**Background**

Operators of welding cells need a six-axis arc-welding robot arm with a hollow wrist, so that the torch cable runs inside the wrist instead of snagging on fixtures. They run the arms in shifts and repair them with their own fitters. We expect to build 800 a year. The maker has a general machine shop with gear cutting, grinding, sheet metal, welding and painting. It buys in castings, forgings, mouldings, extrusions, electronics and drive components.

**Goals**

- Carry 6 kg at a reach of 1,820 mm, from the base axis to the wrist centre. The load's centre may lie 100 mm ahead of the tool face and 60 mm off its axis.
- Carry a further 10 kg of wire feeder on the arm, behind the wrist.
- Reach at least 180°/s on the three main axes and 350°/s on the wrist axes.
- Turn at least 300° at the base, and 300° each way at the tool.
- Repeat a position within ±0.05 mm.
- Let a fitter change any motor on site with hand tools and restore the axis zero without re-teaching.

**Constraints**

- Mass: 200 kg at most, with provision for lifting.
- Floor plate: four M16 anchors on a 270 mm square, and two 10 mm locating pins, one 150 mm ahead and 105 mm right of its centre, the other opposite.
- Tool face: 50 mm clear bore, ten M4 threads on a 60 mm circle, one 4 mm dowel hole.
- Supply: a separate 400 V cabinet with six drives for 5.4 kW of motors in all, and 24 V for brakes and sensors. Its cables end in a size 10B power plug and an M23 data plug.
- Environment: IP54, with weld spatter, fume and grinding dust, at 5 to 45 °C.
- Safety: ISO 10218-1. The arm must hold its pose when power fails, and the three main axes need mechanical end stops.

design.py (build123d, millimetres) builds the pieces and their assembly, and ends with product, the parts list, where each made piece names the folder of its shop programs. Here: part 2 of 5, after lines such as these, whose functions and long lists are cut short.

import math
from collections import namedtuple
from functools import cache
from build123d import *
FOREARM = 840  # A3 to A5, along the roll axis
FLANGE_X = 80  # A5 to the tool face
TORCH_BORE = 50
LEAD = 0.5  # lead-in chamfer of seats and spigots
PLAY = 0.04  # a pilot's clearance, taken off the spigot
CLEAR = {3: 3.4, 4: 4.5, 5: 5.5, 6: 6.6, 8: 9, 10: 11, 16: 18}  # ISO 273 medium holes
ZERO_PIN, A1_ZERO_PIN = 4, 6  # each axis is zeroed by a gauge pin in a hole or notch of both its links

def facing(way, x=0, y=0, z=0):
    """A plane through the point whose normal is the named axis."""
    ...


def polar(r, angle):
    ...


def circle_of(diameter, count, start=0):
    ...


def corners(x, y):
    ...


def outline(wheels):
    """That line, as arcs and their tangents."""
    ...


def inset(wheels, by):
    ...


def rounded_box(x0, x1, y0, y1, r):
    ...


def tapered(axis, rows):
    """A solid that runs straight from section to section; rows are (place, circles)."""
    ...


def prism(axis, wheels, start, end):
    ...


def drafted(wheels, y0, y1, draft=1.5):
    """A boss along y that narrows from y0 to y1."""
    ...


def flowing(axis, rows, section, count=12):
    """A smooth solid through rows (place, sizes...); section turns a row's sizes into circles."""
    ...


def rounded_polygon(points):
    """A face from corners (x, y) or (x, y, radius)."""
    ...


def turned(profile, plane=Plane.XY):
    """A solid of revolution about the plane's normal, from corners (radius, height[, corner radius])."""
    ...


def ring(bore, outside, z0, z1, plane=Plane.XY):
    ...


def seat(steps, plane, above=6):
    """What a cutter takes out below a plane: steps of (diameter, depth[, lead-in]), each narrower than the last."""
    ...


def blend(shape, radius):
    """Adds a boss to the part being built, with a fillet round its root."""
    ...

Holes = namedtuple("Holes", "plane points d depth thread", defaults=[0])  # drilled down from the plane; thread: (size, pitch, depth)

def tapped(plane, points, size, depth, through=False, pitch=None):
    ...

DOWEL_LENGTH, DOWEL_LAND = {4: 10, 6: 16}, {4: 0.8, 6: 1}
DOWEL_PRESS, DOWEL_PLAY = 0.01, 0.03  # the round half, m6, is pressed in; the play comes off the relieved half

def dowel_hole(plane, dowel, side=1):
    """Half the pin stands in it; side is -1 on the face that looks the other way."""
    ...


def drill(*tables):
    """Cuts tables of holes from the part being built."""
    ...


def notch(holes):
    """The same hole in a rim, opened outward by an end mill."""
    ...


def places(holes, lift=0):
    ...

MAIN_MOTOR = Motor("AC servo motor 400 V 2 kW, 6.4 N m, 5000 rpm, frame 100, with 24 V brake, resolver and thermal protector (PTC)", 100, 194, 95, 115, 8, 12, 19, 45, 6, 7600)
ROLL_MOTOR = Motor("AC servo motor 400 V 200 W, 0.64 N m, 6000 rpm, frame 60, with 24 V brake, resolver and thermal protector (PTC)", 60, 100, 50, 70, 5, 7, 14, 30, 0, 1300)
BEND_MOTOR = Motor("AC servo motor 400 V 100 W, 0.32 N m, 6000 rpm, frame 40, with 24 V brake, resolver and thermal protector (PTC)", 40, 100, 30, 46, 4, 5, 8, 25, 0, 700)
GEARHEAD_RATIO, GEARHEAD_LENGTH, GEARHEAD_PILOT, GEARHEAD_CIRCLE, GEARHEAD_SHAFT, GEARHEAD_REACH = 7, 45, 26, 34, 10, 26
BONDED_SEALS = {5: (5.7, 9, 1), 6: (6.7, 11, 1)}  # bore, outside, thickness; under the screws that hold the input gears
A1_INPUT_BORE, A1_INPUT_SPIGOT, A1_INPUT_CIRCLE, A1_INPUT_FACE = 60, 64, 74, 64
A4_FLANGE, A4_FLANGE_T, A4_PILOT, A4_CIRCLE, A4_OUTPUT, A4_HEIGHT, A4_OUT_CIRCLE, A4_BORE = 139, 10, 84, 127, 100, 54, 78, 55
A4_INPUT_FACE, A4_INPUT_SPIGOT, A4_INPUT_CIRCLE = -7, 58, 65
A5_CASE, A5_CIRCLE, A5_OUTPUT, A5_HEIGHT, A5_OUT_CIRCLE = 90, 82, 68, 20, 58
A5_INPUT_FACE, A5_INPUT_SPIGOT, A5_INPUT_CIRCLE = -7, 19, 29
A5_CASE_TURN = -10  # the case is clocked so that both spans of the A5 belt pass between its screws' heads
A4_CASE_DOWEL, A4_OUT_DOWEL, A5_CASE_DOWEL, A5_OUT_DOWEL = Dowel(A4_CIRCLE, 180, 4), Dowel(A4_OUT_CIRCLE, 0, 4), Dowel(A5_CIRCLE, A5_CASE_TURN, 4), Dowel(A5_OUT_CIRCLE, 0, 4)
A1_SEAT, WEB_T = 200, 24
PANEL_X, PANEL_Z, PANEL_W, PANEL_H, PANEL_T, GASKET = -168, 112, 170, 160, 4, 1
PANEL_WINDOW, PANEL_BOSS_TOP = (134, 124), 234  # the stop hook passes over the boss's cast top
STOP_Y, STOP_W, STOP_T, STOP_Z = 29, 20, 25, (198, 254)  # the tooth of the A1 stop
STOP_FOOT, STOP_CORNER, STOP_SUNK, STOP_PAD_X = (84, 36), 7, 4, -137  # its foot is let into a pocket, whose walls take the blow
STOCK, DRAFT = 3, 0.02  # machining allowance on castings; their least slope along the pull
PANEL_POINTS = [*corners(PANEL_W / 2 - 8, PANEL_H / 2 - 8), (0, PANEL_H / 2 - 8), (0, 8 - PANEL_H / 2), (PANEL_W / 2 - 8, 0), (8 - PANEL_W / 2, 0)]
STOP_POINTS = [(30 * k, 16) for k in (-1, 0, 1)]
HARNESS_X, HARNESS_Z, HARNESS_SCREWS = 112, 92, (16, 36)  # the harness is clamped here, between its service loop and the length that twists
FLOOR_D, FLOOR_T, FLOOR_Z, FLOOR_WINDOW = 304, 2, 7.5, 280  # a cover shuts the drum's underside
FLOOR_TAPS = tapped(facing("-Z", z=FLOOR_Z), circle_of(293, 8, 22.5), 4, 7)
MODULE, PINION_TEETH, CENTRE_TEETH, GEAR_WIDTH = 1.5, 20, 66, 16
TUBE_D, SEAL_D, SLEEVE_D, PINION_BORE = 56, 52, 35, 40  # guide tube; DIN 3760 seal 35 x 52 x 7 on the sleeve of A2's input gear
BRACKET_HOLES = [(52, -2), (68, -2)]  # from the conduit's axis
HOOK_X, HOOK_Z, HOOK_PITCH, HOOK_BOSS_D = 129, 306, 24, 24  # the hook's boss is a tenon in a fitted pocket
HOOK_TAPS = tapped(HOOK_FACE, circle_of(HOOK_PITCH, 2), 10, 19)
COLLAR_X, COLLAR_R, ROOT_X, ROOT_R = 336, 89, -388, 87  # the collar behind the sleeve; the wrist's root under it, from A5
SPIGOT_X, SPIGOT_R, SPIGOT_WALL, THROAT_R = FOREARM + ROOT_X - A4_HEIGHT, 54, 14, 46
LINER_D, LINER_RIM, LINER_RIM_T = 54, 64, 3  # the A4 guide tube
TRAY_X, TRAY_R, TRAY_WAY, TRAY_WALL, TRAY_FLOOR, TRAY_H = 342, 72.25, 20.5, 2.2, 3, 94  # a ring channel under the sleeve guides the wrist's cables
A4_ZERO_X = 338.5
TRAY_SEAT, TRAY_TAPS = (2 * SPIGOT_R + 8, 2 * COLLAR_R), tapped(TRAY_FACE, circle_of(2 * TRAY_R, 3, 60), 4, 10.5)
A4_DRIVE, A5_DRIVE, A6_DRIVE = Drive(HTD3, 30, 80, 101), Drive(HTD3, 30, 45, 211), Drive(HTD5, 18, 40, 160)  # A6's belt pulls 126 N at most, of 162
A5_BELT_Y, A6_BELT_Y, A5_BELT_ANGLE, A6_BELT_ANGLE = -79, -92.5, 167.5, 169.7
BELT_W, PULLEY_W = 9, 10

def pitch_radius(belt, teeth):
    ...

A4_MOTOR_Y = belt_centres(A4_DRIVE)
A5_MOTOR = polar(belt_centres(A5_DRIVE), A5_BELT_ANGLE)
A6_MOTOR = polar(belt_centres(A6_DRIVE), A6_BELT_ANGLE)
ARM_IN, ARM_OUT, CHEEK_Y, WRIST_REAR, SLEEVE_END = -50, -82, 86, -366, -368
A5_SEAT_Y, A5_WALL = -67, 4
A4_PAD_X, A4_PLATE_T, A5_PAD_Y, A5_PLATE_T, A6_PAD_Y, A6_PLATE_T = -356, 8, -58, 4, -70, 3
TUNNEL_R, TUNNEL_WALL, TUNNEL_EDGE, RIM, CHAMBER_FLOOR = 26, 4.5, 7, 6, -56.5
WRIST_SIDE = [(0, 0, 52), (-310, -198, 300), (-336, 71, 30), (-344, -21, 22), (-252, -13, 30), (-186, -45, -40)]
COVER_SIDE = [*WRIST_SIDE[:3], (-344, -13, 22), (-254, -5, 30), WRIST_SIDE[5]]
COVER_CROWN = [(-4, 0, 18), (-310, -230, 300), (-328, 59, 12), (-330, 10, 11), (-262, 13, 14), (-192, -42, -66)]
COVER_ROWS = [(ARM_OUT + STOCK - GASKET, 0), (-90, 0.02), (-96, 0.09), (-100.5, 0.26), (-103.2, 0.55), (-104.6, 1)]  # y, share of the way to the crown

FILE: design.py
COVER_ROOM = [(ARM_OUT + 6, 0.15), (-90, 0.17), (-95, 0.24), (-98.7, 0.42), (-100.6, 0.8)]
# y, then x, z, radius of the nose-side tip; height of the top; radius of the lower corners
WRIST_BODY = [(-56, -138, 36, 34, 98.5, 24.5), (-48, -170, 42, 34, 98.3, 24.3), (-38, -194, 49, 32, 98, 24.1), (-20, -206, 53, 29, 97.5, 23.7), (20, -214, 54, 27, 96, 22.8),
              (60, -219, 52, 26, 92.5, 21.9), (CHEEK_Y + STOCK, -222, 49, 25, 88, 21.2)]
BAY = [(-251, -27, 8), (-227, 50, 19.5), (-280, 40, 40), (-343, 65, 16), (-355, -32, 4)]  # the motors' room, at its mouth
# The root of the side arm is cored out from the belt chamber: y, and the circles of its section
GUSSET_ROOM = [(CHAMBER_FLOOR - 1, [(-162, 42, 18), (-189, 56, 10), (-206, 22, 8)]), (-40, [(-185, 48, 14), (-192, 57, 8), (-204, 32, 6)]), (-20, [(-193, 51, 5), (-195, 57, 4), (-201, 42, 4)])]
CHEEK_SIDE = [(-222, 49, 25), (-280, 8, 80), (-336, 59, 29.5), (-349, -24, 16.1), (-256, -19, 21.2)]
CHEEK_ROWS = [(CHEEK_Y + GASKET - STOCK, 0), (93, 0.4), (97.5, 2), (100.5, 6), (102, 13)]  # y, inset
CHEEK_ROOM = [(CHEEK_Y - 6, 4.6), (93, 5), (96, 6.5), (97.5, 10)]
TONGUE = rounded_box(-450, -340, -40, 24, 7)
TONGUE_Y = (90.5, 100)
# The two front screws stand wide, evenly to each side of the A6 belt, so that their cast bosses clear its back
COVER_POINTS = [(-355, 56), (-353, -16), (-195, 74), (-207, 4), (-28, 47), (-42, -34)]
CHEEK_POINTS = [(-355, 44), (-280, 81), (-208, 54), (-239.5, -18)]
COVER_SEAT, CHEEK_SEAT = -92, 94  # under the screw heads
ROOT_WINDOW_Z, ROOT_WINDOW_SIZE, ROOT_WINDOW_DEPTH = 76.5, (40, 13), 38  # the finished harness passes here with its plugs on
ROOT_WINDOW = [(side * (ROOT_WINDOW_SIZE[0] - ROOT_WINDOW_SIZE[1]) / 2, ROOT_WINDOW_Z, ROOT_WINDOW_SIZE[1] / 2) for side in (-1, 1)]

ROOT_FACE = facing("-X", ROOT_X)
A4_CASE_POINTS = circle_of(A4_CIRCLE, 12, 15)[1:-1]
A4_CASE_TAPS = tapped(ROOT_FACE, A4_CASE_POINTS, 4, 10)
A4_PLATE_POINTS = [(9, -28), (9, 28)]
A4_PLATE_HOLES = Holes(facing("-X", ROOT_X, A4_MOTOR_Y - 1, 0), A4_PLATE_POINTS, 8, A4_PAD_X - ROOT_X + 3)  # the motor slides 3 in, to take the belt, and 1 out
A5_FACE = facing("+Y", 0, ARM_IN, 0)
A5_CASE_HOLES = Holes(facing("+Y", 0, A5_SEAT_Y, 0), circle_of(A5_CIRCLE, 8, 22.5 + A5_CASE_TURN), CLEAR[3], A5_WALL + 3)
A5_BACK, A5_BELT_LANE = facing("-Y", 0, A5_SEAT_Y - A5_WALL, 0), (58, 52)  # the wall's back is milled on under the belt: length, width
A5_PAD, A6_PAD = facing("-Y", A5_MOTOR[0], A5_PAD_Y, A5_MOTOR[1]), facing("-Y", A6_MOTOR[0], A6_PAD_Y, A6_MOTOR[1])
A5_PAD_SIZE, A6_PAD_SIZE, A4_PAD_Y = (71, 45), (38, 70), 31.5
A5_WINDOW, A6_WINDOW = (45, 45), (49, 45)  # cored; motor and gearhead slide in them to tighten their belts
A5_PLATE_POINTS, A6_PLATE_POINTS = corners(28.5, 14.5), corners(11, 28)
A5_PLATE_TAPS, A6_PLATE_TAPS = tapped(A5_PAD, A5_PLATE_POINTS, 4, 10, through=True), tapped(A6_PAD, A6_PLATE_POINTS, 4, 9)
COVER_TAPS = tapped(facing("-Y", 0, ARM_OUT, 0), COVER_POINTS, 4, 10)
CHEEK_TAPS = tapped(facing("+Y", 0, CHEEK_Y, 0), [(x, -z) for x, z in CHEEK_POINTS], 4, 10)
SLEEVE_SCREW_X, SLEEVE_SCREW_ANGLES = -378, (-90, 30, 150)
SLEEVE_TAPS = [tapped(Plane((SLEEVE_SCREW_X, *polar(ROOT_R, a)), z_dir=(0, *polar(1, a))), [(0, 0)], 4, 9) for a in SLEEVE_SCREW_ANGLES]
WRIST_MARK_TAP = tapped(facing("+X", 52, -75, 0), [(0, 0)], 5, 7, through=True)
WRIST_DOWELS = [dowel_hole(ROOT_FACE, A4_CASE_DOWEL), dowel_hole(A5_CASE_HOLES.plane, A5_CASE_DOWEL)]
A5_ZERO_R = 50
WRIST_NOTCH = Holes(A5_FACE, [(0, -A5_ZERO_R)], ZERO_PIN, 8)  # it meets the nose's at A5 = 0
TONGUE_HOLE = Holes(facing("-Y", -438, TONGUE_Y[0], -30), [(0, 0)], 5, 12)
A5_SEAT = [(108, 0), (A5_CASE, ARM_IN - A5_SEAT_Y, LEAD), (60, 26)]
BELT_POCKET = [(0, 0, A4_PILOT / 2), (A4_MOTOR_Y, 0, 18)]  # its wall holds the slack belt open for the big pulley
PULLEY_SLOT = [(A4_MOTOR_Y - 3, 0, 17), (100, 0, 17)]  # the motor's pulley comes in here, and the belt's tension is measured through it
SHAFT_SLOT = [(A4_MOTOR_Y - 3, 0, 13), (110, 0, 13)]


def between(a, b, share):
    return [tuple(p + (q - p) * share for p, q in zip(u, v)) for u, v in zip(a, b)]


def lugs(side, points, r):
    """A lug from each screw out to the nearest stretch of the rim."""
    ends = [outline(side).closest_points(Vertex(*point, 0))[0] for point in points]
    return [[(*point, r), (end.X, end.Y, r + 0.5)] for point, end in zip(points, ends)]


def body_section(x, z, r, top, corner):
    return [(x, z, r), (-280, top - 80, 80), (-336, top - 29, 29.5), (-349, -24, corner - 5.1), (-256, -19, corner)]


def arch(r, x0, x1):
    """The torch's way along x: round above, open below."""
    return prism("X", [(0, 0, r), (0, -60, r)], x0, x1)


@cache
def wrist_outside():
    with BuildPart() as body:
        add(flowing("Y", WRIST_BODY, body_section, 16))
        add(arch(TUNNEL_R, -380, -150), mode=Mode.SUBTRACT)
        fillet([e for e in body.edges(Select.NEW)], TUNNEL_EDGE)
        add(tapered("Y", [(ARM_OUT - STOCK, inset(WRIST_SIDE, 0.1)), (ARM_OUT, WRIST_SIDE), (ARM_IN - 4, inset(WRIST_SIDE, 0.7)), (ARM_IN - 1.5, inset(WRIST_SIDE, 2.5))]))
        add(turned([(0, -12), (50, -12), (49, 2), (0, 2)], A5_FACE))
        add(turned([(0, ROOT_X - STOCK), (ROOT_R + 1.8, ROOT_X - STOCK), (ROOT_R + 1.8, SLEEVE_END - 1), (COLLAR_R, SLEEVE_END + 1), (COLLAR_R, -357, 4), (45, -349), (0, -349)], facing("+X")))
        add(ring(0, 28, -4, 1.5, facing("+Y", -88, ARM_IN - 1.5, 14)))
    return body.part


@cache
def wrist_rooms():
    """The motors' room, the belt chamber, and the torch's way."""
    with BuildPart() as bay:
        deep = [(x, z + rise, r) for (x, z, r), rise in zip(BAY, (0, 16, 11, 9, 0))]
        add(tapered("Y", [(ARM_IN, deep), (CHEEK_Y + 4, BAY)]))
        add(arch(TUNNEL_R + TUNNEL_WALL, -370, -180), mode=Mode.SUBTRACT)
        with Locations((-280, -30, -10)):
            Box(200, 60, 78, mode=Mode.SUBTRACT)
        with Locations((A4_PAD_X - 4, 70, 0)):
            Box(12, 76, 58, mode=Mode.SUBTRACT)
        add([prism("Y", lug, CHEEK_Y - 22, CHEEK_Y + 10) for lug in lugs(CHEEK_SIDE, CHEEK_POINTS, 6)], mode=Mode.SUBTRACT)
    with BuildPart() as chamber:
        add(prism("Y", inset(COVER_SIDE, RIM), ARM_OUT - 6, CHAMBER_FLOOR))
        add(ring(0, 110, A5_SEAT_Y - A5_WALL - 2, 0, facing("+Y")), mode=Mode.SUBTRACT)
        add(prism("Y", rounded_box(-346, -252, -28, 16, 14), -60, -TUNNEL_R - 6))
        add(tapered("Y", GUSSET_ROOM))
        add([prism("Y", lug, ARM_OUT - 10, ARM_OUT + 40) for lug in lugs(COVER_SIDE, COVER_POINTS, 6)], mode=Mode.SUBTRACT)
        for pad, (length, width) in ((A5_PAD, A5_PAD_SIZE), (A6_PAD, A6_PAD_SIZE)):
            with BuildSketch(pad.offset(2)):
                RectangleRounded(length - 2, width - 2, 5)
            extrude(amount=-16, mode=Mode.SUBTRACT)
        for pad, size in ((A5_PAD, A5_WINDOW), (A6_PAD, A6_WINDOW)):
            with BuildSketch(pad.offset(4)):
                RectangleRounded(*size, 4)
            extrude(amount=pad.origin.Y - ARM_IN - 8, dir=(0, -1, 0))
        add(ring(0, A5_CASE - 2 * STOCK, A5_SEAT_Y + 2, ARM_IN + 6, facing("+Y")))
        add(ring(0, 54, -80, A5_SEAT_Y + 3, facing("+Y")))
    with BuildPart() as way:
        add(ring(0, TORCH_BORE, -400, -340, facing("+X")))
        add(ring(0, A4_PILOT - 2 * STOCK, -400, WRIST_REAR - 2, facing("+X")))
    return bay.part, chamber.part, way.part


def make_wrist_body():
    with BuildPart() as wrist:
        add(wrist_outside())
        for room in wrist_rooms():
            add(room, mode=Mode.SUBTRACT)
        for way, y in (("-Y", ARM_OUT), ("+Y", CHEEK_Y)):  # the covers' faces
            with BuildSketch(facing(way, SLEEVE_END + 0.5, y, 0)):
                Rectangle(440, 240, align=(Align.MIN, Align.CENTER))
            extrude(amount=10, mode=Mode.SUBTRACT)
        add(seat(A5_SEAT, A5_FACE), mode=Mode.SUBTRACT)
        add(seat([(A5_CASE + 1, 0)], A5_BACK, above=14), mode=Mode.SUBTRACT)
        with BuildSketch(A5_BACK):
            Rectangle(*A5_BELT_LANE, rotation=A5_BELT_ANGLE, align=(Align.MIN, Align.CENTER))
        extrude(amount=STOCK, mode=Mode.SUBTRACT)
        for pad, size in ((A5_PAD, A5_PAD_SIZE), (A6_PAD, A6_PAD_SIZE)):
            with BuildSketch(pad):
                RectangleRounded(*size, 5)
            extrude(amount=3, mode=Mode.SUBTRACT)
        add(seat([(200, 0), (A4_BORE, 45)], ROOT_FACE), mode=Mode.SUBTRACT)
        add(ring(2 * ROOT_R - 0.2, 200, ROOT_X - 1, SLEEVE_END, facing("+X")), mode=Mode.SUBTRACT)
        add(prism("X", BELT_POCKET, ROOT_X - 1, WRIST_REAR), mode=Mode.SUBTRACT)
        add(prism("X", PULLEY_SLOT, ROOT_X - 1, WRIST_REAR), mode=Mode.SUBTRACT)
        add(prism("X", ROOT_WINDOW, ROOT_X - 1, ROOT_X + ROOT_WINDOW_DEPTH), mode=Mode.SUBTRACT)
        add(prism("X", SHAFT_SLOT, WRIST_REAR - 1, A4_PAD_X + 3), mode=Mode.SUBTRACT)
        with Locations((A4_PAD_X, A4_PAD_Y, 0)):
            Box(3, 78, 59, align=(Align.MIN, Align.MIN, Align.CENTER), mode=Mode.SUBTRACT)
        drill(A4_CASE_TAPS, A4_PLATE_HOLES, A5_CASE_HOLES, *WRIST_DOWELS, A5_PLATE_TAPS, A6_PLATE_TAPS, COVER_TAPS, CHEEK_TAPS, *SLEEVE_TAPS, WRIST_MARK_TAP)
        add(notch(WRIST_NOTCH), mode=Mode.SUBTRACT)
    return wrist.part


COVER_FACE, CHEEK_FACE = facing("+Y", 0, ARM_OUT - GASKET, 0), facing("-Y", 0, CHEEK_Y + GASKET, 0)
COVER_HOLES = Holes(COVER_FACE, [(x, -z) for x, z in COVER_POINTS], CLEAR[4], 22)
COVER_BORES = Holes(facing("-Y", 0, -105, 0), COVER_POINTS, 8.5, 105 + COVER_SEAT)
CHEEK_HOLES = Holes(CHEEK_FACE, CHEEK_POINTS, CLEAR[4], 16)
CHEEK_BORES = Holes(facing("+Y", 0, 103, 0), CHEEK_TAPS.points, 8.5, 103 - CHEEK_SEAT)


def crowned(rows):
    """The belt cover's dome; shares count in steps of the 30 mm between rim and crown."""
    return flowing("Y", [(y, 30 * share) for y, share in rows], lambda way: between(COVER_SIDE, COVER_CROWN, way / 30), 10)


@cache
def belt_cover_room():
    with BuildPart() as room:
        add(crowned(COVER_ROOM))
        add([drafted(lug, -102, ARM_OUT + 8) for lug in lugs(COVER_SIDE, COVER_POINTS, 6.5)], mode=Mode.SUBTRACT)
    return room.part


def make_belt_cover():
    with BuildPart() as cover:
        add(crowned(COVER_ROWS))
        add(belt_cover_room(), mode=Mode.SUBTRACT)
        split(bisect_by=COVER_FACE, keep=Keep.BOTTOM)
        drill(COVER_HOLES)
        drill(COVER_BORES)
    return cover.part


@cache
def motor_cover_room():
    with BuildPart() as room:
        add(flowing("Y", CHEEK_ROOM, lambda by: inset(CHEEK_SIDE, by), 8))
        add([drafted(lug, 100, CHEEK_Y - 8) for lug in lugs(CHEEK_SIDE, CHEEK_POINTS, 6.3)], mode=Mode.SUBTRACT)
    return room.part


@cache
def motor_cover_outside():
    with BuildPart() as cover:
        add(flowing("Y", CHEEK_ROWS, lambda by: inset(CHEEK_SIDE, by), 8))
        add(tapered("Y", [(CHEEK_ROWS[0][0], inset(TONGUE, -0.2)), (TONGUE_Y[1] - 2, inset(TONGUE, 0.3)), (TONGUE_Y[1], inset(TONGUE, 2))]))
    return cover.part


def make_motor_cover():
    with BuildPart() as cover:
        add(motor_cover_outside())
        add(motor_cover_room(), mode=Mode.SUBTRACT)
        split(bisect_by=CHEEK_FACE, keep=Keep.BOTTOM)
        with BuildSketch(facing("-Y", SLEEVE_END + 1, TONGUE_Y[0], 0)):  # the tongue clears the sleeve
            Rectangle(100, 120, align=(Align.MAX, Align.CENTER))
        extrude(amount=10, mode=Mode.SUBTRACT)
        drill(CHEEK_HOLES, TONGUE_HOLE)
        drill(CHEEK_BORES)
    return cover.part


# ---------------------------------------------------------------- nose; origin on A5
NOSE_R, NOSE_X, NOSE_DISC_R, NOSE_DISC_Y = 47, (0, 76), 50, (-38, ARM_IN + 0.7)
A5_OUT_Y = A5_SEAT_Y + A5_HEIGHT
BEARING_X, BEARING_BORE, BEARING_D, BEARING_W = 52, 60, 76, 8  # slim crossed roller bearing
FLANGE_D, NOSE_SEAL_D, NOSE_SEAL_W = 70, 85, 8  # DIN 3760 seal 70 x 85 x 8
# The bearing sits in a steel cup, and a ring nut clamps both onto a shim. This shim and the pinion's are chosen to set the bevel gears' mesh
BEARING_CUP_D, BEARING_CUP_LIP, LIP_BORE, SHIM = 80, 2.5, 71, 0.5
NUT_D, NUT_PITCH, NUT_W, NUT_RELIEF = 82, 1, 6, (82.4, 57.5, 59.5)  # M82 x 1; the thread's run-out: diameter, from, to
SHIM_X = BEARING_X - BEARING_CUP_LIP - SHIM
TAIL_D, WHEEL_ROOM, WHEEL_FLOOR = 53, 74, 7.5
TAIL_RING_X, TAIL_GROOVE = 4.2, (55.6, 2)  # an O-ring keeps the gears' grease from the torch's way
SHAFT_BEARING_Y = -38  # ball bearing 6200

NOSE_FACE = facing("+X", NOSE_X[1])
NOSE_SEAT = [(2 * NOSE_R + 6, 0), (NOSE_SEAL_D, NOSE_SEAL_W, LEAD), (NUT_D, NOSE_X[1] - NUT_RELIEF[1]), (BEARING_CUP_D, NOSE_X[1] - SHIM_X),
             (WHEEL_ROOM, NOSE_X[1] - WHEEL_FLOOR), (TAIL_D + 0.4, NOSE_X[1] + 4)]
NOSE_SIDE = facing("-Y", 0, NOSE_DISC_Y[1], 0)
NOSE_SIDE_SEAT = [(2 * NOSE_DISC_R + 4, 0), (A5_OUTPUT, A5_OUT_Y - NOSE_DISC_Y[1], LEAD), (30, SHAFT_BEARING_Y - NOSE_DISC_Y[1], LEAD), (28, -29.5 - NOSE_DISC_Y[1])]
A5_OUT_POINTS = [polar(A5_OUT_CIRCLE / 2, 100 + 32 * k) for k in range(6)]
A5_OUT_HOLES = Holes(facing("-Y", 0, A5_OUT_Y, 0), A5_OUT_POINTS, CLEAR[4], 13)
A5_OUT_SPOTS = Holes(facing("+Y", 0, -34, 0), A5_OUT_POINTS, 8.5, 5)
NOSE_DOWEL = dowel_hole(A5_OUT_HOLES.plane, A5_OUT_DOWEL, -1)
NOSE_NOTCHES = [Holes(NOSE_SIDE, [(0, A5_ZERO_R)], ZERO_PIN, 8), Holes(NOSE_FACE, [(NOSE_R, 0)], ZERO_PIN, 6)]  # for A5; for A6, beside the flange's dowel hole
GREASE_TAPS = tapped(facing("-X", 1), circle_of(66, 2, 90), 5, 8, through=True)  # grease goes in at one and out at the other


@cache
def nose_outside():
    with BuildPart() as body:
        add(turned([(0, NOSE_X[0] - 2), (NOSE_R - 1, NOSE_X[0] + 3, 9), (NOSE_R - 2, 45, 60), (NOSE_R, 66, 40), (NOSE_R, NOSE_X[1] + STOCK), (0, NOSE_X[1] + STOCK)], facing("+X")))
        blend(turned([(0, NOSE_DISC_Y[1] - STOCK), (NOSE_DISC_R, NOSE_DISC_Y[1] - STOCK), (NOSE_DISC_R, NOSE_DISC_Y[0] - 2, 3), (20, NOSE_DISC_Y[0] + 1, 3), (19, -26.5, 4), (0, -25.2)], facing("+Y")), 2)
        for way in ("+Z", "-Z"):  # zeroing pips
            blend(turned([(0, 40), (5.5, 40), (4, NOSE_R + 4), (0, NOSE_R + 4)], facing(way, 50)), 2)
    return body.part


@cache
def nose_room():
    return turned([(0, -28), (24, -25), (24, WHEEL_FLOOR + 2.5), (34.5, WHEEL_FLOOR + 2.5), (34.5, NOSE_X[1] + 28), (0, NOSE_X[1] + 32)], facing("+X"))


def make_nose():
    with BuildPart() as nose:
        add(nose_outside())
        add(nose_room(), mode=Mode.SUBTRACT)
        add(seat(NOSE_SEAT, NOSE_FACE, above=8), mode=Mode.SUBTRACT)
        add(ring(0, *NUT_RELIEF, facing("+X")), mode=Mode.SUBTRACT)
        add(ring(0, TAIL_GROOVE[0], -TAIL_GROOVE[1] / 2, TAIL_GROOVE[1] / 2, facing("+X", TAIL_RING_X)), mode=Mode.SUBTRACT)
        add(seat(NOSE_SIDE_SEAT, NOSE_SIDE, above=8), mode=Mode.SUBTRACT)
        add([notch(holes) for holes in NOSE_NOTCHES], mode=Mode.SUBTRACT)
        drill(A5_OUT_HOLES, NOSE_DOWEL, GREASE_TAPS)
        drill(A5_OUT_SPOTS)
    return nose.part


# ---------------------------------------------------------------- gears and shafts
BACKLASH = 0.15
PINION_START, PINION_SLEEVE, PINION_NECK, PINION_TEETH_Z, PINION_END, PINION_HEAD = 5, 70, 25, 85, 103, 95  # from the motor's face; the neck's is its diameter
PINION_RELIEF, KEYWAY_TO = (26, 5), 12.3  # the broach runs out in a groove; DIN 6885 keyway for a 19 mm shaft
CENTRE_GEAR_HOLES = Holes(facing("+Z", z=GEAR_WIDTH), circle_of(A1_INPUT_CIRCLE, 6), CLEAR[5], GEAR_WIDTH + 1)
BEVEL_PINION, BEVEL_WHEEL, BEVEL_BACKLASH = 16, 48, 0.03  # 3 arcmin at the flange, set by the shims; the hard flanks are polished by tumbling, not lapped
BEVEL_TOE, BEVEL_HEEL, WHEEL_TOE, WHEEL_R, WHEEL_BACK, WHEEL_HUB, WHEEL_BORE = 30.5, 36.5, 30, 36.5, 18, 66, 56
SHAFT_D, SHAFT_END, SHAFT_KEY = 10, 95, (3, 10)  # DIN 6885 B key 3 x 3 x 10, flush with the shaft's end
KEY_SEAT = 1.8  # its depth in the shaft
SHAFT_TAP = tapped(facing("+Z", z=SHAFT_END), [(0, 0)], 4, 10)

INNER_BEARING_W, OUTER_BEARING_Y, OUTER_BEARING_W, SPACER_D = 9, -79, 5, 12.5  # 6200 and 6800
TRACK_D, TRACK_L, SHAFT_SEAL_Y = 15, 10.5, -49  # DIN 3760 seal 15 x 25 x 7 runs on the spacer, and keeps the gears' grease from the belts
WHEEL_TAPS = [tapped(facing(way, z=36).offset(WHEEL_HUB / 2), [(0, 0)], 4, 6, through=True) for way in ("+Y", "-Y")]


def involute(r, teeth, thinning):
    """Half a tooth's angle at radius r; pressure angle 20 degrees."""
    base = MODULE * teeth / 2 * math.cos(math.radians(20))
    roll = math.acos(min(base / r, 1))
    return (math.pi / 2 - thinning / MODULE) / teeth + math.tan(math.radians(20)) - math.radians(20) - math.tan(roll) + roll


def spur_outline(teeth, thinning=BACKLASH / 2, tip=1.0, root=1.25):
    pitch = MODULE * teeth / 2
    foot = max(pitch * math.cos(math.radians(20)), pitch - 0.9 * MODULE)
    radii = [foot, (foot + pitch + tip * MODULE) / 2, pitch + tip * MODULE]
    flank = [(r, math.degrees(involute(r, teeth, thinning))) for r in radii]
    low = (pitch - root * MODULE, flank[0][1] + math.degrees(0.25 / pitch))
    edges = []
    for k in range(teeth):
        mid, step = 360 * k / teeth, 360 / teeth
        up, down = [[polar(r, mid + side * a) for r, a in (low, *flank)] for side in (-1, 1)]
        edges += [Edge.make_line(*up[:2]), Edge.make_three_point_arc(*up[1:]), Edge.make_three_point_arc(up[3], polar(radii[2], mid), down[3]),
                  Edge.make_three_point_arc(*down[:0:-1]), Edge.make_line(down[1], down[0]),
                  Edge.make_three_point_arc(down[0], polar(low[0], mid + step / 2), polar(low[0], mid + step - low[1]))]
    return Face(Wire(edges))


def pinion_profile():
    """Outside and inside, from the motor's end."""
    tip, bore, end = MODULE * (PINION_TEETH + 2) / 2, MAIN_MOTOR.shaft / 2, MAIN_MOTOR.reach
    outside = [(SLEEVE_D / 2 - LEAD, PINION_START), (SLEEVE_D / 2, PINION_START + LEAD), (SLEEVE_D / 2, PINION_SLEEVE - 3), (SLEEVE_D / 2 - 1, PINION_SLEEVE),
               (PINION_NECK / 2, PINION_SLEEVE + 8), (PINION_NECK / 2, PINION_TEETH_Z), (tip, PINION_TEETH_Z), (tip, PINION_END - LEAD), (tip - LEAD, PINION_END)]
    inside = [(bore + LEAD, PINION_START), (bore, PINION_START + LEAD), (bore, end - PINION_RELIEF[1]), (PINION_RELIEF[0] / 2, end - PINION_RELIEF[1]), (PINION_RELIEF[0] / 2, end),
              (CLEAR[6] / 2, end), (CLEAR[6] / 2, PINION_HEAD), (6, PINION_HEAD), (6, PINION_END)]
    return outside, inside


def lathe_body(outside, inside):
    return turned([*outside, *inside[::-1]])


def cut_teeth(teeth, z0, z1):
    """Takes the tooth gaps out of the blank being built."""
    gaps = Face(Wire.make_circle(MODULE * teeth / 2 + 5), [spur_outline(teeth, tip=1.2).outer_wire()])
    extrude(Plane.XY.offset(z0) * gaps, amount=z1 - z0, dir=(0, 0, 1), mode=Mode.SUBTRACT)


def make_pinion():
    with BuildPart() as pinion:
        add(lathe_body(*pinion_profile()))
        cut_teeth(PINION_TEETH, PINION_TEETH_Z, PINION_END)
        Box(KEYWAY_TO, MAIN_MOTOR.key, MAIN_MOTOR.reach - 2, align=(Align.MIN, Align.CENTER, Align.MIN), mode=Mode.SUBTRACT)
    return pinion.part


def chamfered(r, z0, z1, c=LEAD):
    """An outside (c > 0) or a bore (c < 0) with both edges broken."""
    return [(r - c, z0), (r, z0 + abs(c)), (r, z1 - abs(c)), (r - c, z1)]


def centre_gear_profile():
    return chamfered(MODULE * (CENTRE_TEETH + 2) / 2, 0, GEAR_WIDTH), chamfered(A1_INPUT_SPIGOT / 2, 0, GEAR_WIDTH, -LEAD)


def make_centre_gear():
    with BuildPart() as gear:
        add(lathe_body(*centre_gear_profile()))
        cut_teeth(CENTRE_TEETH, 0, GEAR_WIDTH)
        drill(CENTRE_GEAR_HOLES)
    return gear.part


def bevel_gap(teeth, mate):
    """Half a tooth gap at the heel, root first, as points (radius, across, height) seen from the apex; every flank is ruled toward the apex."""
    cone = math.atan2(teeth, mate)
    virtual = teeth / math.cos(cone)
    pitch, distance = MODULE * virtual / 2, MODULE * math.hypot(teeth, mate) / 2
    points = []
    for depth in (-1.2, -0.6, -0.2, 0.2, 0.6, 1.3):
        r = pitch + depth * MODULE
        half = (math.pi / virtual - involute(r, virtual, BEVEL_BACKLASH / 2)) / math.cos(cone)
        radius, height = r * math.cos(cone), distance * math.cos(cone) - depth * MODULE * math.sin(cone)
        points.append((radius * math.cos(half), max(radius * math.sin(half), 0.62), height))
    return points


def bevel_tip(teeth, mate):
    """The tip cone's radius for each millimetre of height."""
    return math.tan(math.atan2(teeth, mate) + math.atan(2 / math.hypot(teeth, mate)))


def cut_bevel(teeth, mate, start):
    """Takes the gaps of a straight bevel gear out of the blank being built; the first lies at the angle start."""
    half = bevel_gap(teeth, mate)
    rim = [Vector(r, -w, h) for r, w, h in half[::-1]] + [Vector(*p) for p in half]
    near, far = [[p * share for p in rim] for share in (0.7, 1.12)]
    cone = math.atan2(teeth, mate)
    axis = Vector(math.sin(cone), 0, math.cos(cone))
    ends = [Wire.make_polygon([p * (end[0].dot(axis) / p.dot(axis)) for p in end]) for end in (near, far)]
    gap = Solid.make_loft(ends, ruled=True)
    add([Rot(0, 0, start + 360 * k / teeth) * gap for k in range(teeth)], mode=Mode.SUBTRACT)


def bevel_shaft_profile():
    slope, shoulder, r = bevel_tip(BEVEL_PINION, BEVEL_WHEEL), -SHAFT_BEARING_Y - SHIM, SHAFT_D / 2
    heel = BEVEL_HEEL - 1
    return [(slope * BEVEL_TOE, BEVEL_TOE), (slope * heel, heel), (slope * heel, BEVEL_HEEL), (7.5, BEVEL_HEEL), (7.5, shoulder), (r, shoulder),
            (r, SHAFT_END - LEAD), (r - LEAD, SHAFT_END)], [(0, BEVEL_TOE), (0, SHAFT_END)]


def make_bevel_shaft():
    with BuildPart() as shaft:
        add(lathe_body(*bevel_shaft_profile()))
        cut_bevel(BEVEL_PINION, BEVEL_WHEEL, 180 / BEVEL_PINION)
        with BuildSketch(Plane((SHAFT_D / 2 - KEY_SEAT, 0, SHAFT_END), x_dir=(0, 0, 1), z_dir=(1, 0, 0))):
            SlotCenterToCenter(2 * SHAFT_KEY[1], SHAFT_KEY[0])
        extrude(amount=3, mode=Mode.SUBTRACT)
        drill(SHAFT_TAP)
    return shaft.part


def bevel_wheel_profile():
    slope, bore = bevel_tip(BEVEL_WHEEL, BEVEL_PINION), WHEEL_BORE / 2
    outside = [(WHEEL_R, WHEEL_R / slope), (WHEEL_R, WHEEL_BACK), (WHEEL_HUB / 2, WHEEL_BACK), (WHEEL_HUB / 2, BEARING_X - LEAD), (WHEEL_HUB / 2 - LEAD, BEARING_X)]
    return outside, [(WHEEL_TOE, WHEEL_TOE / slope), (WHEEL_TOE, 13), (bore, 13), (bore, BEARING_X - LEAD), (bore + LEAD, BEARING_X)]


def make_bevel_wheel():
    with BuildPart() as wheel:
        add(lathe_body(*bevel_wheel_profile()))
        cut_bevel(BEVEL_WHEEL, BEVEL_PINION, 0)
        drill(*WHEEL_TAPS)
    return wheel.part


def spacer_profile():
    length = SHAFT_BEARING_Y - INNER_BEARING_W - OUTER_BEARING_Y
    track = [(TRACK_D / 2 - 0.2, 0), (TRACK_D / 2, 0.2), (TRACK_D / 2, TRACK_L), (SPACER_D / 2, TRACK_L + 3)]
    return [*track, *chamfered(SPACER_D / 2, 0, length, 0.2)[2:]], [(SHAFT_D / 2 + 0.05, 0), (SHAFT_D / 2 + 0.05, length)]


def make_shaft_spacer():
    with BuildPart() as spacer:
        add(lathe_body(*spacer_profile()))
    return spacer.part


FLANGE_TAIL, FLANGE_SHOULDER, FLANGE_CIRCLE = 1, 66, 60
PRESS, BEARING_PRESS = 0.08, 0.01  # of the wheel and of the slim bearing, on ground seats
FLANGE_TAPS = tapped(facing("+Z", z=FLANGE_X), circle_of(FLANGE_CIRCLE, 10, 18), 4, 7)
FLANGE_PIN = Holes(FLANGE_TAPS.plane, [(FLANGE_CIRCLE / 2, 0)], 4, 6)


def flange_profile():
    wheel, seat_r, back = (WHEEL_BORE + PRESS) / 2, (BEARING_BORE + BEARING_PRESS) / 2, BEARING_X + BEARING_W
    outside = [(TAIL_D / 2 - LEAD, FLANGE_TAIL), (TAIL_D / 2, FLANGE_TAIL + LEAD), (TAIL_D / 2, 14), (wheel - LEAD, 14), (wheel, 16), (wheel, BEARING_X + 0.3), (seat_r - LEAD, BEARING_X + 0.3),
               (seat_r, BEARING_X + 1.3), (seat_r, back), (32.5, back), (32.5, FLANGE_SHOULDER), (FLANGE_D / 2, FLANGE_SHOULDER), (FLANGE_D / 2, FLANGE_X - 1.5), (FLANGE_D / 2 - 0.7, FLANGE_X)]
    return outside, chamfered(TORCH_BORE / 2, FLANGE_TAIL, FLANGE_X, -LEAD)


def make_flange():
    with BuildPart() as flange:
        add(lathe_body(*flange_profile()))
        drill(FLANGE_TAPS, FLANGE_PIN)
    return flange.part


NUT_HOLES = Holes(facing("+Z", z=NUT_W), circle_of((NUT_D + LIP_BORE) / 2 - 0.5, 4), 2.5, 3)  # for a pin spanner


def bearing_cup_profile():
    """From the bearing's seat; the rim stops short of the bearing's face, so that the nut bears on the ring."""
    rim, bore = BEARING_W - 0.3, (BEARING_D + 0.01) / 2
    return chamfered((BEARING_CUP_D - PLAY / 2) / 2, -BEARING_CUP_LIP, rim, 0.3), [(LIP_BORE / 2, -BEARING_CUP_LIP), (LIP_BORE / 2, 0), (bore, 0), (bore, rim - 0.3), (bore + 0.3, rim)]


def make_bearing_cup():
    with BuildPart() as cup:
        add(lathe_body(*bearing_cup_profile()))
    return cup.part


def ring_nut_profile():
    return chamfered(NUT_D / 2, 0, NUT_W), [(LIP_BORE / 2, 0), (LIP_BORE / 2, NUT_W)]


def make_ring_nut():
    with BuildPart() as nut:
        add(lathe_body(*ring_nut_profile()))
        drill(NUT_HOLES)
    return nut.part


# ---------------------------------------------------------------- bought pulleys; guide tubes and cable tray
A4_PULLEY_HOLES = Holes(facing("+Z", z=PULLEY_W), circle_of(A4_INPUT_CIRCLE, 6), CLEAR[3], PULLEY_W + 1)
A5_PULLEY_HOLES = Holes(facing("+Z", z=PULLEY_W), circle_of(A5_INPUT_CIRCLE, 4, 45), CLEAR[3], PULLEY_W + 1)
A5_PULLEY_BORE = 18.99  # N6 seat of the 6800 bearing
A5_PULLEY_BORES = A5_PULLEY_HOLES._replace(d=6, depth=3.5)
A6_PULLEY_HUB, A6_PULLEY_NECK, A6_PULLEY_BORE, A6_KEYWAY_TO, A6_PULLEY_RECESS = 3.5, 12.8, SHAFT_D, 6.4, (16, 2)
TUBE_BORE, TUBE_LENGTH, TUBE_FLANGE, TUBE_FLANGE_T, TUBE_RINGS = 48, 109, 84, 5, (3, 103.5)
RING_GROOVE = (1.55, 2.7)  # for O-rings of 2 mm cord: depth, width
TUBE_HOLES = Holes(facing("-Z", z=-TUBE_FLANGE_T), circle_of(71, 4, 45), CLEAR[5], TUBE_FLANGE_T + 1)
LINER_LENGTH = FOREARM - 358 - SPIGOT_X


def toothed_disc(belt, teeth, z0=0, z1=PULLEY_W, start=0):
    """A pulley's hobbed rim; the first groove lies at the angle start."""
    (depth, root, tip), outside = belt.groove, pitch_radius(belt, teeth) - belt.land
    beside = math.degrees((root + tip + 0.08) / (outside - tip))
    grooves = [[(*polar(outside - tip, a - beside), tip), (*polar(outside - depth + root, a), -root), (*polar(outside - tip, a + beside), tip)]
               for a in (start + 360 * k / teeth for k in range(teeth))]
    return prism("Z", [wheel for groove in grooves for wheel in groove], z0, z1)


def make_a4_pulley():
    with BuildPart() as pulley:
        add(toothed_disc(A4_DRIVE.belt, A4_DRIVE.big))
        rim = pitch_radius(A4_DRIVE.belt, A4_DRIVE.big)
        add(turned([(rim - 2, PULLEY_W), (rim, PULLEY_W - 2), (rim, PULLEY_W)]), mode=Mode.SUBTRACT)  # leads into the belt
        add(lathe_body(chamfered(A4_INPUT_SPIGOT / 2, 0, PULLEY_W, -LEAD), [(0, 0), (0, PULLEY_W)]), mode=Mode.SUBTRACT)
        drill(A4_PULLEY_HOLES)
    return pulley.part


def make_a5_pulley():
    with BuildPart() as pulley:
        add(toothed_disc(A5_DRIVE.belt, A5_DRIVE.big))
        add(lathe_body(chamfered(A5_PULLEY_BORE / 2, 0, PULLEY_W, -LEAD), [(0, 0), (0, PULLEY_W)]), mode=Mode.SUBTRACT)
        drill(A5_PULLEY_HOLES)
        drill(A5_PULLEY_BORES)
    return pulley.part


def make_a6_pulley():
    with BuildPart() as pulley:
        add(toothed_disc(A6_DRIVE.belt, A6_DRIVE.big, start=A6_BELT_ANGLE + 180))
        add(ring(0, A6_PULLEY_NECK, -A6_PULLEY_HUB, 0))
        add(seat([A6_PULLEY_RECESS, (A6_PULLEY_BORE, 20)], facing("+Z", z=PULLEY_W)), mode=Mode.SUBTRACT)
        add(ring(A6_PULLEY_RECESS[0] + 8, 52, 0, PULLEY_W - 4), mode=Mode.SUBTRACT)
        Box(A6_KEYWAY_TO, SHAFT_KEY[0], 40, align=(Align.MIN, Align.CENTER, Align.CENTER), mode=Mode.SUBTRACT)
    return pulley.part


def ring_groove(diameter, z):
    return ring(diameter - 2 * RING_GROOVE[0], diameter + 1, z - RING_GROOVE[1] / 2, z + RING_GROOVE[1] / 2)


def tube_profile():
    r = TUBE_D / 2 - 0.05
    outside = [(TUBE_FLANGE / 2 - LEAD, -TUBE_FLANGE_T), (TUBE_FLANGE / 2, LEAD - TUBE_FLANGE_T), (TUBE_FLANGE / 2, 0), (r, 0), (r, TUBE_LENGTH - 1), (r - 1, TUBE_LENGTH)]
    return outside, chamfered(TUBE_BORE / 2, -TUBE_FLANGE_T, TUBE_LENGTH, -1.5)


def make_guide_tube():
    with BuildPart() as tube:
        add(lathe_body(*tube_profile()))
        add([ring_groove(TUBE_D, z) for z in TUBE_RINGS], mode=Mode.SUBTRACT)
        drill(TUBE_HOLES)
    return tube.part


def liner_profile():
    rim, r = LINER_RIM / 2 - 0.1, LINER_D / 2
    return [(rim, -LINER_RIM_T), (rim, 0), (r, 0), (r, LINER_LENGTH - LEAD), (r - LEAD, LINER_LENGTH)], chamfered(TORCH_BORE / 2, -LINER_RIM_T, LINER_LENGTH, -LEAD)


def make_torch_liner():
    with BuildPart() as liner:
        add(lathe_body(*liner_profile()))
    return liner.part


TRAY_DRAFT, TRAY_WINDOW, TRAY_WINDOW_ANGLE = 0.9, (19, 30), -8  # how far each wall leans out; where the cables come in, with their plugs on
TRAY_SINK = 9.2  # ISO 10642 M4
FELT_T, FELT_W = 3, 8  # a felt strip round the tray shuts the gap to the turning sleeve


def tray_window():
    return Rot(0, 0, TRAY_WINDOW_ANGLE) * Pos(TRAY_R, 0, 0)


def tray_profile():
    inner, outer, t, lean = TRAY_R - TRAY_WAY / 2, TRAY_R + TRAY_WAY / 2, TRAY_WALL, TRAY_DRAFT
    return [(inner - t, 0, 0.5), (outer + t, 0, 1), (outer + t + lean, TRAY_H), (outer + lean, TRAY_H), (outer, TRAY_FLOOR, 0.6), (inner, TRAY_FLOOR, 0.6), (inner - lean, TRAY_H), (inner - t - lean, TRAY_H)]


def make_cable_tray():
    with BuildPart() as tray:
        add(turned(tray_profile()))
        with BuildSketch(tray_window()):
            RectangleRounded(*TRAY_WINDOW, 4)
        extrude(amount=TRAY_FLOOR + 1, mode=Mode.SUBTRACT)
        with Locations(*[(x, y, TRAY_FLOOR) for x, y in TRAY_TAPS.points]):
            CounterSinkHole(CLEAR[4] / 2, TRAY_SINK / 2, counter_sink_angle=90)
    return tray.part


# ---------------------------------------------------------------- stops
# At full speed the A1 hook's leg bends at about 35 kN and takes the stretched arm's 620 J in 18 mm; it is then replaced
HOOK_OUTLINE = [(25, -14, 9), (25, 14, 9), (-18, 14, 10), (-40, -9, 12), (-40, -68, 3), (-19, -68, 3), (-19, -22, 8), (-11, -14, 8)]
HOOK_BOSS, HOOK_T = 37, 24
HOOK_HOLES = Holes(facing("-Z"), HOOK_TAPS.points, CLEAR[10], HOOK_BOSS + HOOK_T + 1)
HOOK_BORES = Holes(facing("+Z", z=HOOK_BOSS + HOOK_T), HOOK_TAPS.points, 17.5, 11)
STOP_LENGTH = STOP_Z[1] - STOP_Z[0]
STOP_HOLES = Holes(facing("+Z", z=STOP_T), STOP_POINTS, CLEAR[10], STOP_T + 1)
STOP_BUFFER_TAP = tapped(facing("+X", STOP_W / 2, STOP_LENGTH - 8, STOP_T / 2), [(0, 0)], 4, STOP_W + 1, through=True)


def make_stop_hook():
    with BuildPart() as hook:
        extrude(Plane.XY.offset(HOOK_BOSS) * rounded_polygon(HOOK_OUTLINE), amount=HOOK_T, dir=(0, 0, 1))
        with BuildSketch():
            SlotCenterToCenter(HOOK_PITCH, HOOK_BOSS_D)
        extrude(amount=HOOK_BOSS)
        drill(HOOK_HOLES)
        drill(HOOK_BORES)
    return hook.part


def stop_outline():
    half = [(STOP_FOOT[0] / 2, 0, STOP_CORNER), (STOP_FOOT[0] / 2, STOP_FOOT[1], 3), (STOP_W / 2, STOP_FOOT[1], 5.5), (STOP_W / 2, STOP_LENGTH, 1)]
    return rounded_polygon(half + [(-x, y, r) for x, y, r in half[::-1]])


def make_stop_block():
    with BuildPart() as block:
        extrude(stop_outline(), amount=STOP_T, dir=(0, 0, 1))
        drill(STOP_HOLES, STOP_BUFFER_TAP)
    return block.part


# ---------------------------------------------------------------- plates, gaskets, sleeve, board
BRACKET_T, CONDUIT_D, CLAMP_D, CLAMP_W, CLAMP_SEAT = 5, 36, 62, 30, 16
CLAMP_TAPS = tapped(facing("+Z", z=BRACKET_T), circle_of(49, 3, 60), 4, BRACKET_T + 1, through=True)
HANGER_R, HANGER_W, HANGER_RISE, HANGER_FOOT = 33, 28, A1_SEAT - WEB_T - HARNESS_Z, HARNESS_SCREWS[1] + 9  # the harness bracket, outside the path of the column's screws
POWER_AT, POWER_CUTOUT, DATA_AT, DATA_HOLE = (-16, -36), (65, 35), (49, -36), 20.5  # size 10B bulkhead housing; M23 flange socket
POWER_TAPS = tapped(facing("+Z", *POWER_AT, PANEL_T), corners(41.5, 16), 4, PANEL_T + 1, through=True)
DATA_TAPS = tapped(facing("+Z", *DATA_AT, PANEL_T), corners(10.5, 10.5), 3, PANEL_T + 1, through=True)
BOARD, BOARD_T, BOARD_Y, BOARD_POINTS, STANDOFF = (120, 72), 1.6, 23, corners(56, 32), 10
RESOLVER_SOCKETS, SUPPLY_SOCKET = [(17 * k - 42.5, 31) for k in range(6)], (43, -30)  # J1 to J6; J7
GASKET_T = 1.2  # squeezed to GASKET
GASKET_FLAP, GASKET_LIP_PRESS = 26, 0.3  # half the width of the motor gasket's flap; how far its lip presses on the sleeve's end
A4_PLATE_W, A4_PLATE_STEP = 65, (13, 18)  # across its two screws; where it narrows, from the motor's axis
A4_PLATE_TAPS = [tapped(facing("+Z", z=A4_PLATE_T), points, size, A4_PLATE_T + 1, through=True) for points, size in ((circle_of(ROLL_MOTOR.circle, 4, 45), 5), (A4_PLATE_POINTS, 4))]
A5_MOTOR_TAPS = tapped(facing("+Z", z=A5_PLATE_T), circle_of(BEND_MOTOR.circle, 4, 45), 4, A5_PLATE_T + 1, through=True)
SLEEVE_T, SLEEVE_LENGTH, SEAM_GAP, SEAM_HEIGHT, SEAM_BEND = 1, FOREARM + SLEEVE_END - COLLAR_X - 1.5, 0.1, 12, 1.5
SEAM_HOLES = [(x, ROOT_R + SEAM_HEIGHT - 4) for x in (24, SLEEVE_LENGTH - 24)]
SLEEVE_GAP = 0.2
SLEEVE_NOTCH = FOREARM + SLEEVE_END - SLEEVE_GAP - A4_ZERO_X  # from the front edge


def plate(face, thickness, *taps):
    with BuildPart() as part:
        extrude(face, amount=thickness, dir=(0, 0, 1))
        if taps:
            drill(*taps)
    return part.part


def bracket_flat():
    with BuildSketch() as flat:
        add(Face(outline([(0, 0, CLAMP_D / 2), (*BRACKET_HOLES[1], 10)])))
        Circle(CONDUIT_D / 2 + 0.5, mode=Mode.SUBTRACT)
        with Locations(*BRACKET_HOLES):
            Circle(CLEAR[6] / 2, mode=Mode.SUBTRACT)
    return flat.face()


def make_clamp_bracket():
    return plate(bracket_flat(), BRACKET_T, CLAMP_TAPS)


def hanger_flat(length):
    """The ring round the harness, and a strip of that length."""
    with BuildSketch() as flat:
        Circle(HANGER_R)
        Rectangle(HANGER_W, length, align=(Align.CENTER, Align.MIN))
        fillet(vertices().filter_by_position(Axis.Y, 1, HANGER_R), 10)
        Circle(CONDUIT_D / 2 + 0.5, mode=Mode.SUBTRACT)
    return flat.face()


def make_harness_bracket():
    """The leg lies on z = 0, round the harness; the foot is bent back at its top."""
    t, top = BRACKET_T, HANGER_RISE
    with BuildPart() as bracket:
        extrude(hanger_flat(top - 3 * t), amount=t, dir=(0, 0, 1))
        section = [(top - 3 * t, 0), (top - t, 0, t), (top - t, -HANGER_FOOT), (top, -HANGER_FOOT), (top, t, 2 * t), (top - 3 * t, t)]
        extrude(Plane.YZ * rounded_polygon(section), amount=HANGER_W / 2, both=True)
        drill(CLAMP_TAPS, Holes(facing("+Y", 0, top, 0), [(0, y) for y in HARNESS_SCREWS], CLEAR[6], t + 1))
    return bracket.part


def connector_flat():
    with BuildSketch() as flat:
        RectangleRounded(PANEL_W, PANEL_H, 8)
        with Locations(*PANEL_POINTS):
            Circle(CLEAR[5] / 2, mode=Mode.SUBTRACT)
        with Locations(POWER_AT):
            RectangleRounded(*POWER_CUTOUT, 2, mode=Mode.SUBTRACT)
        with Locations(DATA_AT):
            Circle(DATA_HOLE / 2, mode=Mode.SUBTRACT)
        with Locations(*[(x, y + BOARD_Y) for x, y in BOARD_POINTS]):
            Circle(CLEAR[3] / 2, mode=Mode.SUBTRACT)
    return flat.face()


def make_connector_plate():
    return plate(connector_flat(), PANEL_T, POWER_TAPS, DATA_TAPS)


def floor_flat(window=0):
    with BuildSketch() as flat:
        Circle(FLOOR_D / 2)
        with Locations(*FLOOR_TAPS.points):
            Circle(CLEAR[4] / 2, mode=Mode.SUBTRACT)
        if window:
            Circle(window / 2, mode=Mode.SUBTRACT)
    return flat.face()


def make_floor_cover():
    return plate(floor_flat(), FLOOR_T)


def make_floor_gasket():
    return plate(floor_flat(FLOOR_WINDOW), GASKET_T)


def a4_plate_flat():
    """Its outer end stands in the motor cover, and is no wider than the motor there."""
    half, wide, (start, end) = ROLL_MOTOR.frame / 2, A4_PLATE_W / 2, A4_PLATE_STEP
    side = [(half, half, 5), (end, half, 4), (start, wide, 4), (-half, wide, 6)]
    with BuildSketch() as flat:
        add(rounded_polygon(side + [(x, -y, r) for x, y, r in side[::-1]]))
        Circle(ROLL_MOTOR.pilot / 2 + 0.15, mode=Mode.SUBTRACT)
    return flat.face()


def make_a4_motor_plate():
    return plate(a4_plate_flat(), A4_PLATE_T, *A4_PLATE_TAPS)


def slotted_flat(size, pilot, slots, holes=()):
    with BuildSketch() as flat:
        RectangleRounded(*size, 4)
        Circle(pilot / 2 + 0.15, mode=Mode.SUBTRACT)
        with Locations(*slots):
            SlotOverall(CLEAR[4] + 2.5, CLEAR[4], mode=Mode.SUBTRACT)
        for point in holes:
            with Locations(point):
                Circle(CLEAR[4] / 2, mode=Mode.SUBTRACT)
    return flat.face()


def a5_plate_flat():
    return slotted_flat((70, 44), BEND_MOTOR.pilot, A5_PLATE_POINTS)


def a6_plate_flat():
    return slotted_flat((40, 68), GEARHEAD_PILOT, A6_PLATE_POINTS, circle_of(GEARHEAD_CIRCLE, 4, 45))


def make_a5_motor_plate():
    return plate(a5_plate_flat(), A5_PLATE_T, A5_MOTOR_TAPS)


def make_a6_motor_plate():
    return plate(a6_plate_flat(), A6_PLATE_T)


def panel_gasket_flat():
    with BuildSketch() as flat:
        RectangleRounded(PANEL_W, PANEL_H, 8)
        RectangleRounded(*PANEL_WINDOW, 10, mode=Mode.SUBTRACT)
        with Locations(*PANEL_POINTS):
            Circle(CLEAR[5] / 2, mode=Mode.SUBTRACT)
    return flat.face()


def rim_gasket_flat(side, points, width, flaps=()):
    with BuildSketch() as opening:
        add(Face(outline(inset(side, width))))
        add([Face(outline(lug)) for lug in (*lugs(side, points, 5.5), *flaps)], mode=Mode.SUBTRACT)
    with BuildSketch() as flat:
        add(Face(outline(inset(side, 0.3))))
        add(opening.sketch, mode=Mode.SUBTRACT)
        with Locations(*points):
            Circle(CLEAR[4] / 2, mode=Mode.SUBTRACT)
    return flat.face()


def belt_gasket_flat():
    return rim_gasket_flat(COVER_SIDE, COVER_POINTS, RIM)


def motor_gasket_flat():
    """A flap shuts the way of the A4 motor's shaft, up to that motor's plate; a lip shuts the way of its pulley, up to the sleeve."""
    slot, face, sleeve = PULLEY_SLOT[0][2], SLEEVE_END + 0.5, SLEEVE_END - SLEEVE_GAP - GASKET_LIP_PRESS
    side = [(WRIST_REAR + 3, GASKET_FLAP), (face, GASKET_FLAP, 1), (face, slot), (sleeve, slot)]
    with BuildSketch() as flat:
        add(rim_gasket_flat(CHEEK_SIDE, CHEEK_POINTS, 4.6, [rounded_box(WRIST_REAR - 6, A4_PAD_X - 0.3, -GASKET_FLAP, GASKET_FLAP, 3)]))
        add(rounded_polygon(side + [(x, -z, *r) for x, z, *r in side[::-1]]))
    return flat.face()


def make_panel_gasket():
    return plate(panel_gasket_flat(), GASKET_T)


def make_belt_gasket():
    return plate(belt_gasket_flat(), GASKET_T)


def make_motor_gasket():
    return plate(motor_gasket_flat(), GASKET_T)


def seam_angle():
    """Where the wrap leaves its circle for the seam's flange, from the seam, in degrees."""
    return math.degrees(math.asin((SEAM_GAP / 2 + SLEEVE_T + SEAM_BEND) / (ROOT_R + SLEEVE_T + SEAM_BEND)))


def make_sleeve():
    """A wrap along x from its front edge backward, with its seam toward -y."""
    a, gap, top = seam_angle(), SEAM_GAP / 2, ROOT_R + SEAM_HEIGHT
    centre = polar(ROOT_R + SLEEVE_T + SEAM_BEND, 180 - a)
    with BuildPart() as sleeve:
        with BuildSketch(Plane.YZ):
            with BuildLine():
                for r, bend, z in ((ROOT_R, SEAM_BEND + SLEEVE_T, gap), (ROOT_R + SLEEVE_T, SEAM_BEND, gap + SLEEVE_T)):
                    CenterArc((0, 0), r, 0, 180 - a)
                    CenterArc(centre, bend, -90, 90 - a)
                    Line((centre[0], z), (-top, z))
                Line((-top, gap), (-top, gap + SLEEVE_T))
                mirror(about=Plane.XZ)
            make_face()
        extrude(amount=-SLEEVE_LENGTH)
        with Locations(*[(-x, -y, 0) for x, y in SEAM_HOLES]):
            Cylinder(CLEAR[3] / 2, 10, mode=Mode.SUBTRACT)
        add([ring(0, CLEAR[4], -2, 3, Plane(Pos(-SLEEVE_END, 0, 0) * places(taps)[0])) for taps in SLEEVE_TAPS], mode=Mode.SUBTRACT)
        add(notch(Holes(facing("+Z", z=ROOT_R), [(-SLEEVE_NOTCH, 0)], ZERO_PIN, 2)), mode=Mode.SUBTRACT)
    return sleeve.part


def make_resolver_board():
    with BuildPart() as board:
        with BuildSketch():
            Rectangle(*BOARD)
            with Locations(*BOARD_POINTS):
                Circle(1.6, mode=Mode.SUBTRACT)
        extrude(amount=BOARD_T)
    return board.part


# ---------------------------------------------------------------- bought parts
CAP_HEADS = {3: (5.5, 2.5), 4: (7, 3), 5: (8.5, 4), 6: (10, 5), 8: (13, 6), 10: (16, 8), 16: (24, 14)}  # ISO 4762: head, key
BUTTON_HEADS = {3: (5.7, 1.65, 2), 4: (7.6, 2.2, 2.5), 5: (9.5, 2.75, 3)}  # ISO 7380: head, height, key
WASHERS = {3: (3.2, 7, 0.5), 4: (4.3, 9, 0.8), 5: (5.3, 10, 1), 16: (17, 30, 3)}  # ISO 7089
WIDE_WASHER = (4.3, 12, 2)
BALL_BEARINGS = {"6200": (10, 30, INNER_BEARING_W), "6800": (10, 19, OUTER_BEARING_W)}
SOCKET_PITCH, SOCKET_AXIS, SOCKET_NOSE, PLUG_LENGTH = 38, 17, 28, 52
WRIST_SOCKET, WRIST_PLUG_TOP = (24, 12, 6), 12
TERMINAL_T, TERMINAL_REACH, TERMINAL_TUBE = 1.7, 18.25, 5.5  # ring terminal 6 mm2 for M5
SERRATED_T = 0.6  # the washer under it, tightened flat; it bites through the paint and locks the screw


def hexagon_socket(key, top, depth):
    extrude(Plane.XY.offset(top) * Face(Wire.make_polygon(circle_of(key / math.cos(math.pi / 6), 6))), amount=depth, dir=(0, 0, -1), mode=Mode.SUBTRACT)


@cache
def standard(name):
    """A screw, pin, nut, washer or O-ring, by its name."""
    kind, size = name.split()
    d, *rest = [float(v) for v in size.lstrip("M").split("x")]
    with BuildPart() as part:
        if kind in ("ISO4762", "ISO7380"):
            shank = [(0, -rest[0]), (0.4 * d, -rest[0]), (d / 2, 0.1 * d - rest[0]), (d / 2, 0)]
            if kind == "ISO4762":
                (head, key), height = CAP_HEADS[d], d
                add(turned([*shank, (head / 2, 0), (head / 2, 0.9 * d), (head / 2 - 0.1 * d, d), (0, d)]))
            else:
                head, height, key = BUTTON_HEADS[d]
                add(turned([*shank, (head / 2, 0), (head / 2, 0.15 * height), (0.33 * head, height, 0.3 * head), (0, height)]))
            hexagon_socket(key, height, 0.55 * height)
        elif kind == "ISO4026":
            add(turned([(0, -rest[0]), (0.3 * d, -rest[0]), (d / 2, 0.2 * d - rest[0]), (d / 2, 0), (0, 0)]))
            hexagon_socket(d / 2, 0, 0.4 * d)
        elif kind == "ISO10642":
            add(turned([(0, -rest[0]), (0.4 * d, -rest[0]), (d / 2, 0.1 * d - rest[0]), (d / 2, -0.62 * d), (1.12 * d, 0), (0, 0)]))
            hexagon_socket(BUTTON_HEADS[d][2], 0, 0.44 * d)
        elif kind == "DIAMOND":
            half, shank, head, land = rest[0] / 2, (d + DOWEL_PRESS) / 2, (d - DOWEL_PLAY) / 2, DOWEL_LAND[d] / 2
            add(lathe_body([*chamfered(shank, 0, half, 0.1 * d)[:2], (shank, half), (head, half), *chamfered(head, half, rest[0], 0.1 * d)[2:]], [(0, 0), (0, rest[0])]))
            with BuildSketch(Plane.XY.offset(half)):
                Circle(d)
                waist = land + head * math.tan(math.radians(30))
                Polygon((waist, 0), (land, head), (-land, head), (-waist, 0), (-land, -head), (land, -head), align=None, mode=Mode.SUBTRACT)
            extrude(amount=half, mode=Mode.SUBTRACT)
        elif kind == "WASHER":
            add(ring(*WIDE_WASHER[:2], 0, WIDE_WASHER[2]))
        elif kind == "ISO10511":
            with BuildSketch():
                RegularPolygon(CAP_HEADS[d][0] / 2, 6, major_radius=False)
                Circle(d / 2, mode=Mode.SUBTRACT)
            extrude(amount=0.8 * d)
            add(turned([(d / 2, 0.8 * d), (0.87 * d, 0.8 * d), (0.87 * d, d + 0.6), (0.73 * d, d + 1), (d / 2, d + 1)]))
        elif kind == "ISO7089":
            add(ring(*WASHERS[d][:2], 0, WASHERS[d][2]))
        elif kind == "ORING":
            Torus((d + rest[0]) / 2, rest[0] / 2)
    return part.part


def solid_ring(bore, outside, z0, z1):
    with BuildPart() as part:
        add(ring(bore, outside, z0, z1))
    return part.part


@cache
def make_bonded_seal(thread):
    bore, outside, thickness = BONDED_SEALS[thread]
    return solid_ring(bore, outside, 0, thickness)


def make_bearing_ring(bore, outside, width, inner, share=0.32):
    race = bore + share * (outside - bore)
    return solid_ring(bore, race, 0, width) if inner else solid_ring(race + 0.5, outside, 0, width)

def make_lip_seal(shaft, outside, width):
    a, b = shaft / 2, outside / 2
    with BuildPart() as seal:
        add(turned([(a + 0.6, width), (b, width), (b, 0), (b - 1.5, 0), (b - 1.5, width - 1.5), (a + 2.5, width - 1.5), (a + 2.5, 1), (a + 0.8, 1), (a - 0.2, 2), (a + 0.6, 3.5)]))
    return seal.part


def make_key(width, length):
    """DIN 6885 A, along z, its underside on x = 0."""
    with BuildPart() as key:
        with BuildSketch(Plane.YZ):
            SlotOverall(length, width, rotation=90)
        extrude(amount=width)
    return key.part


def make_shaft_key():
    with BuildPart() as key:
        Box(SHAFT_KEY[0], SHAFT_KEY[0], SHAFT_KEY[1], align=(Align.MIN, Align.CENTER, Align.MAX))
    return key.part


def motor_holes(m):
    return Holes(facing("+Z"), circle_of(m.circle, 4, 45), CLEAR[m.screw], m.flange + 1)
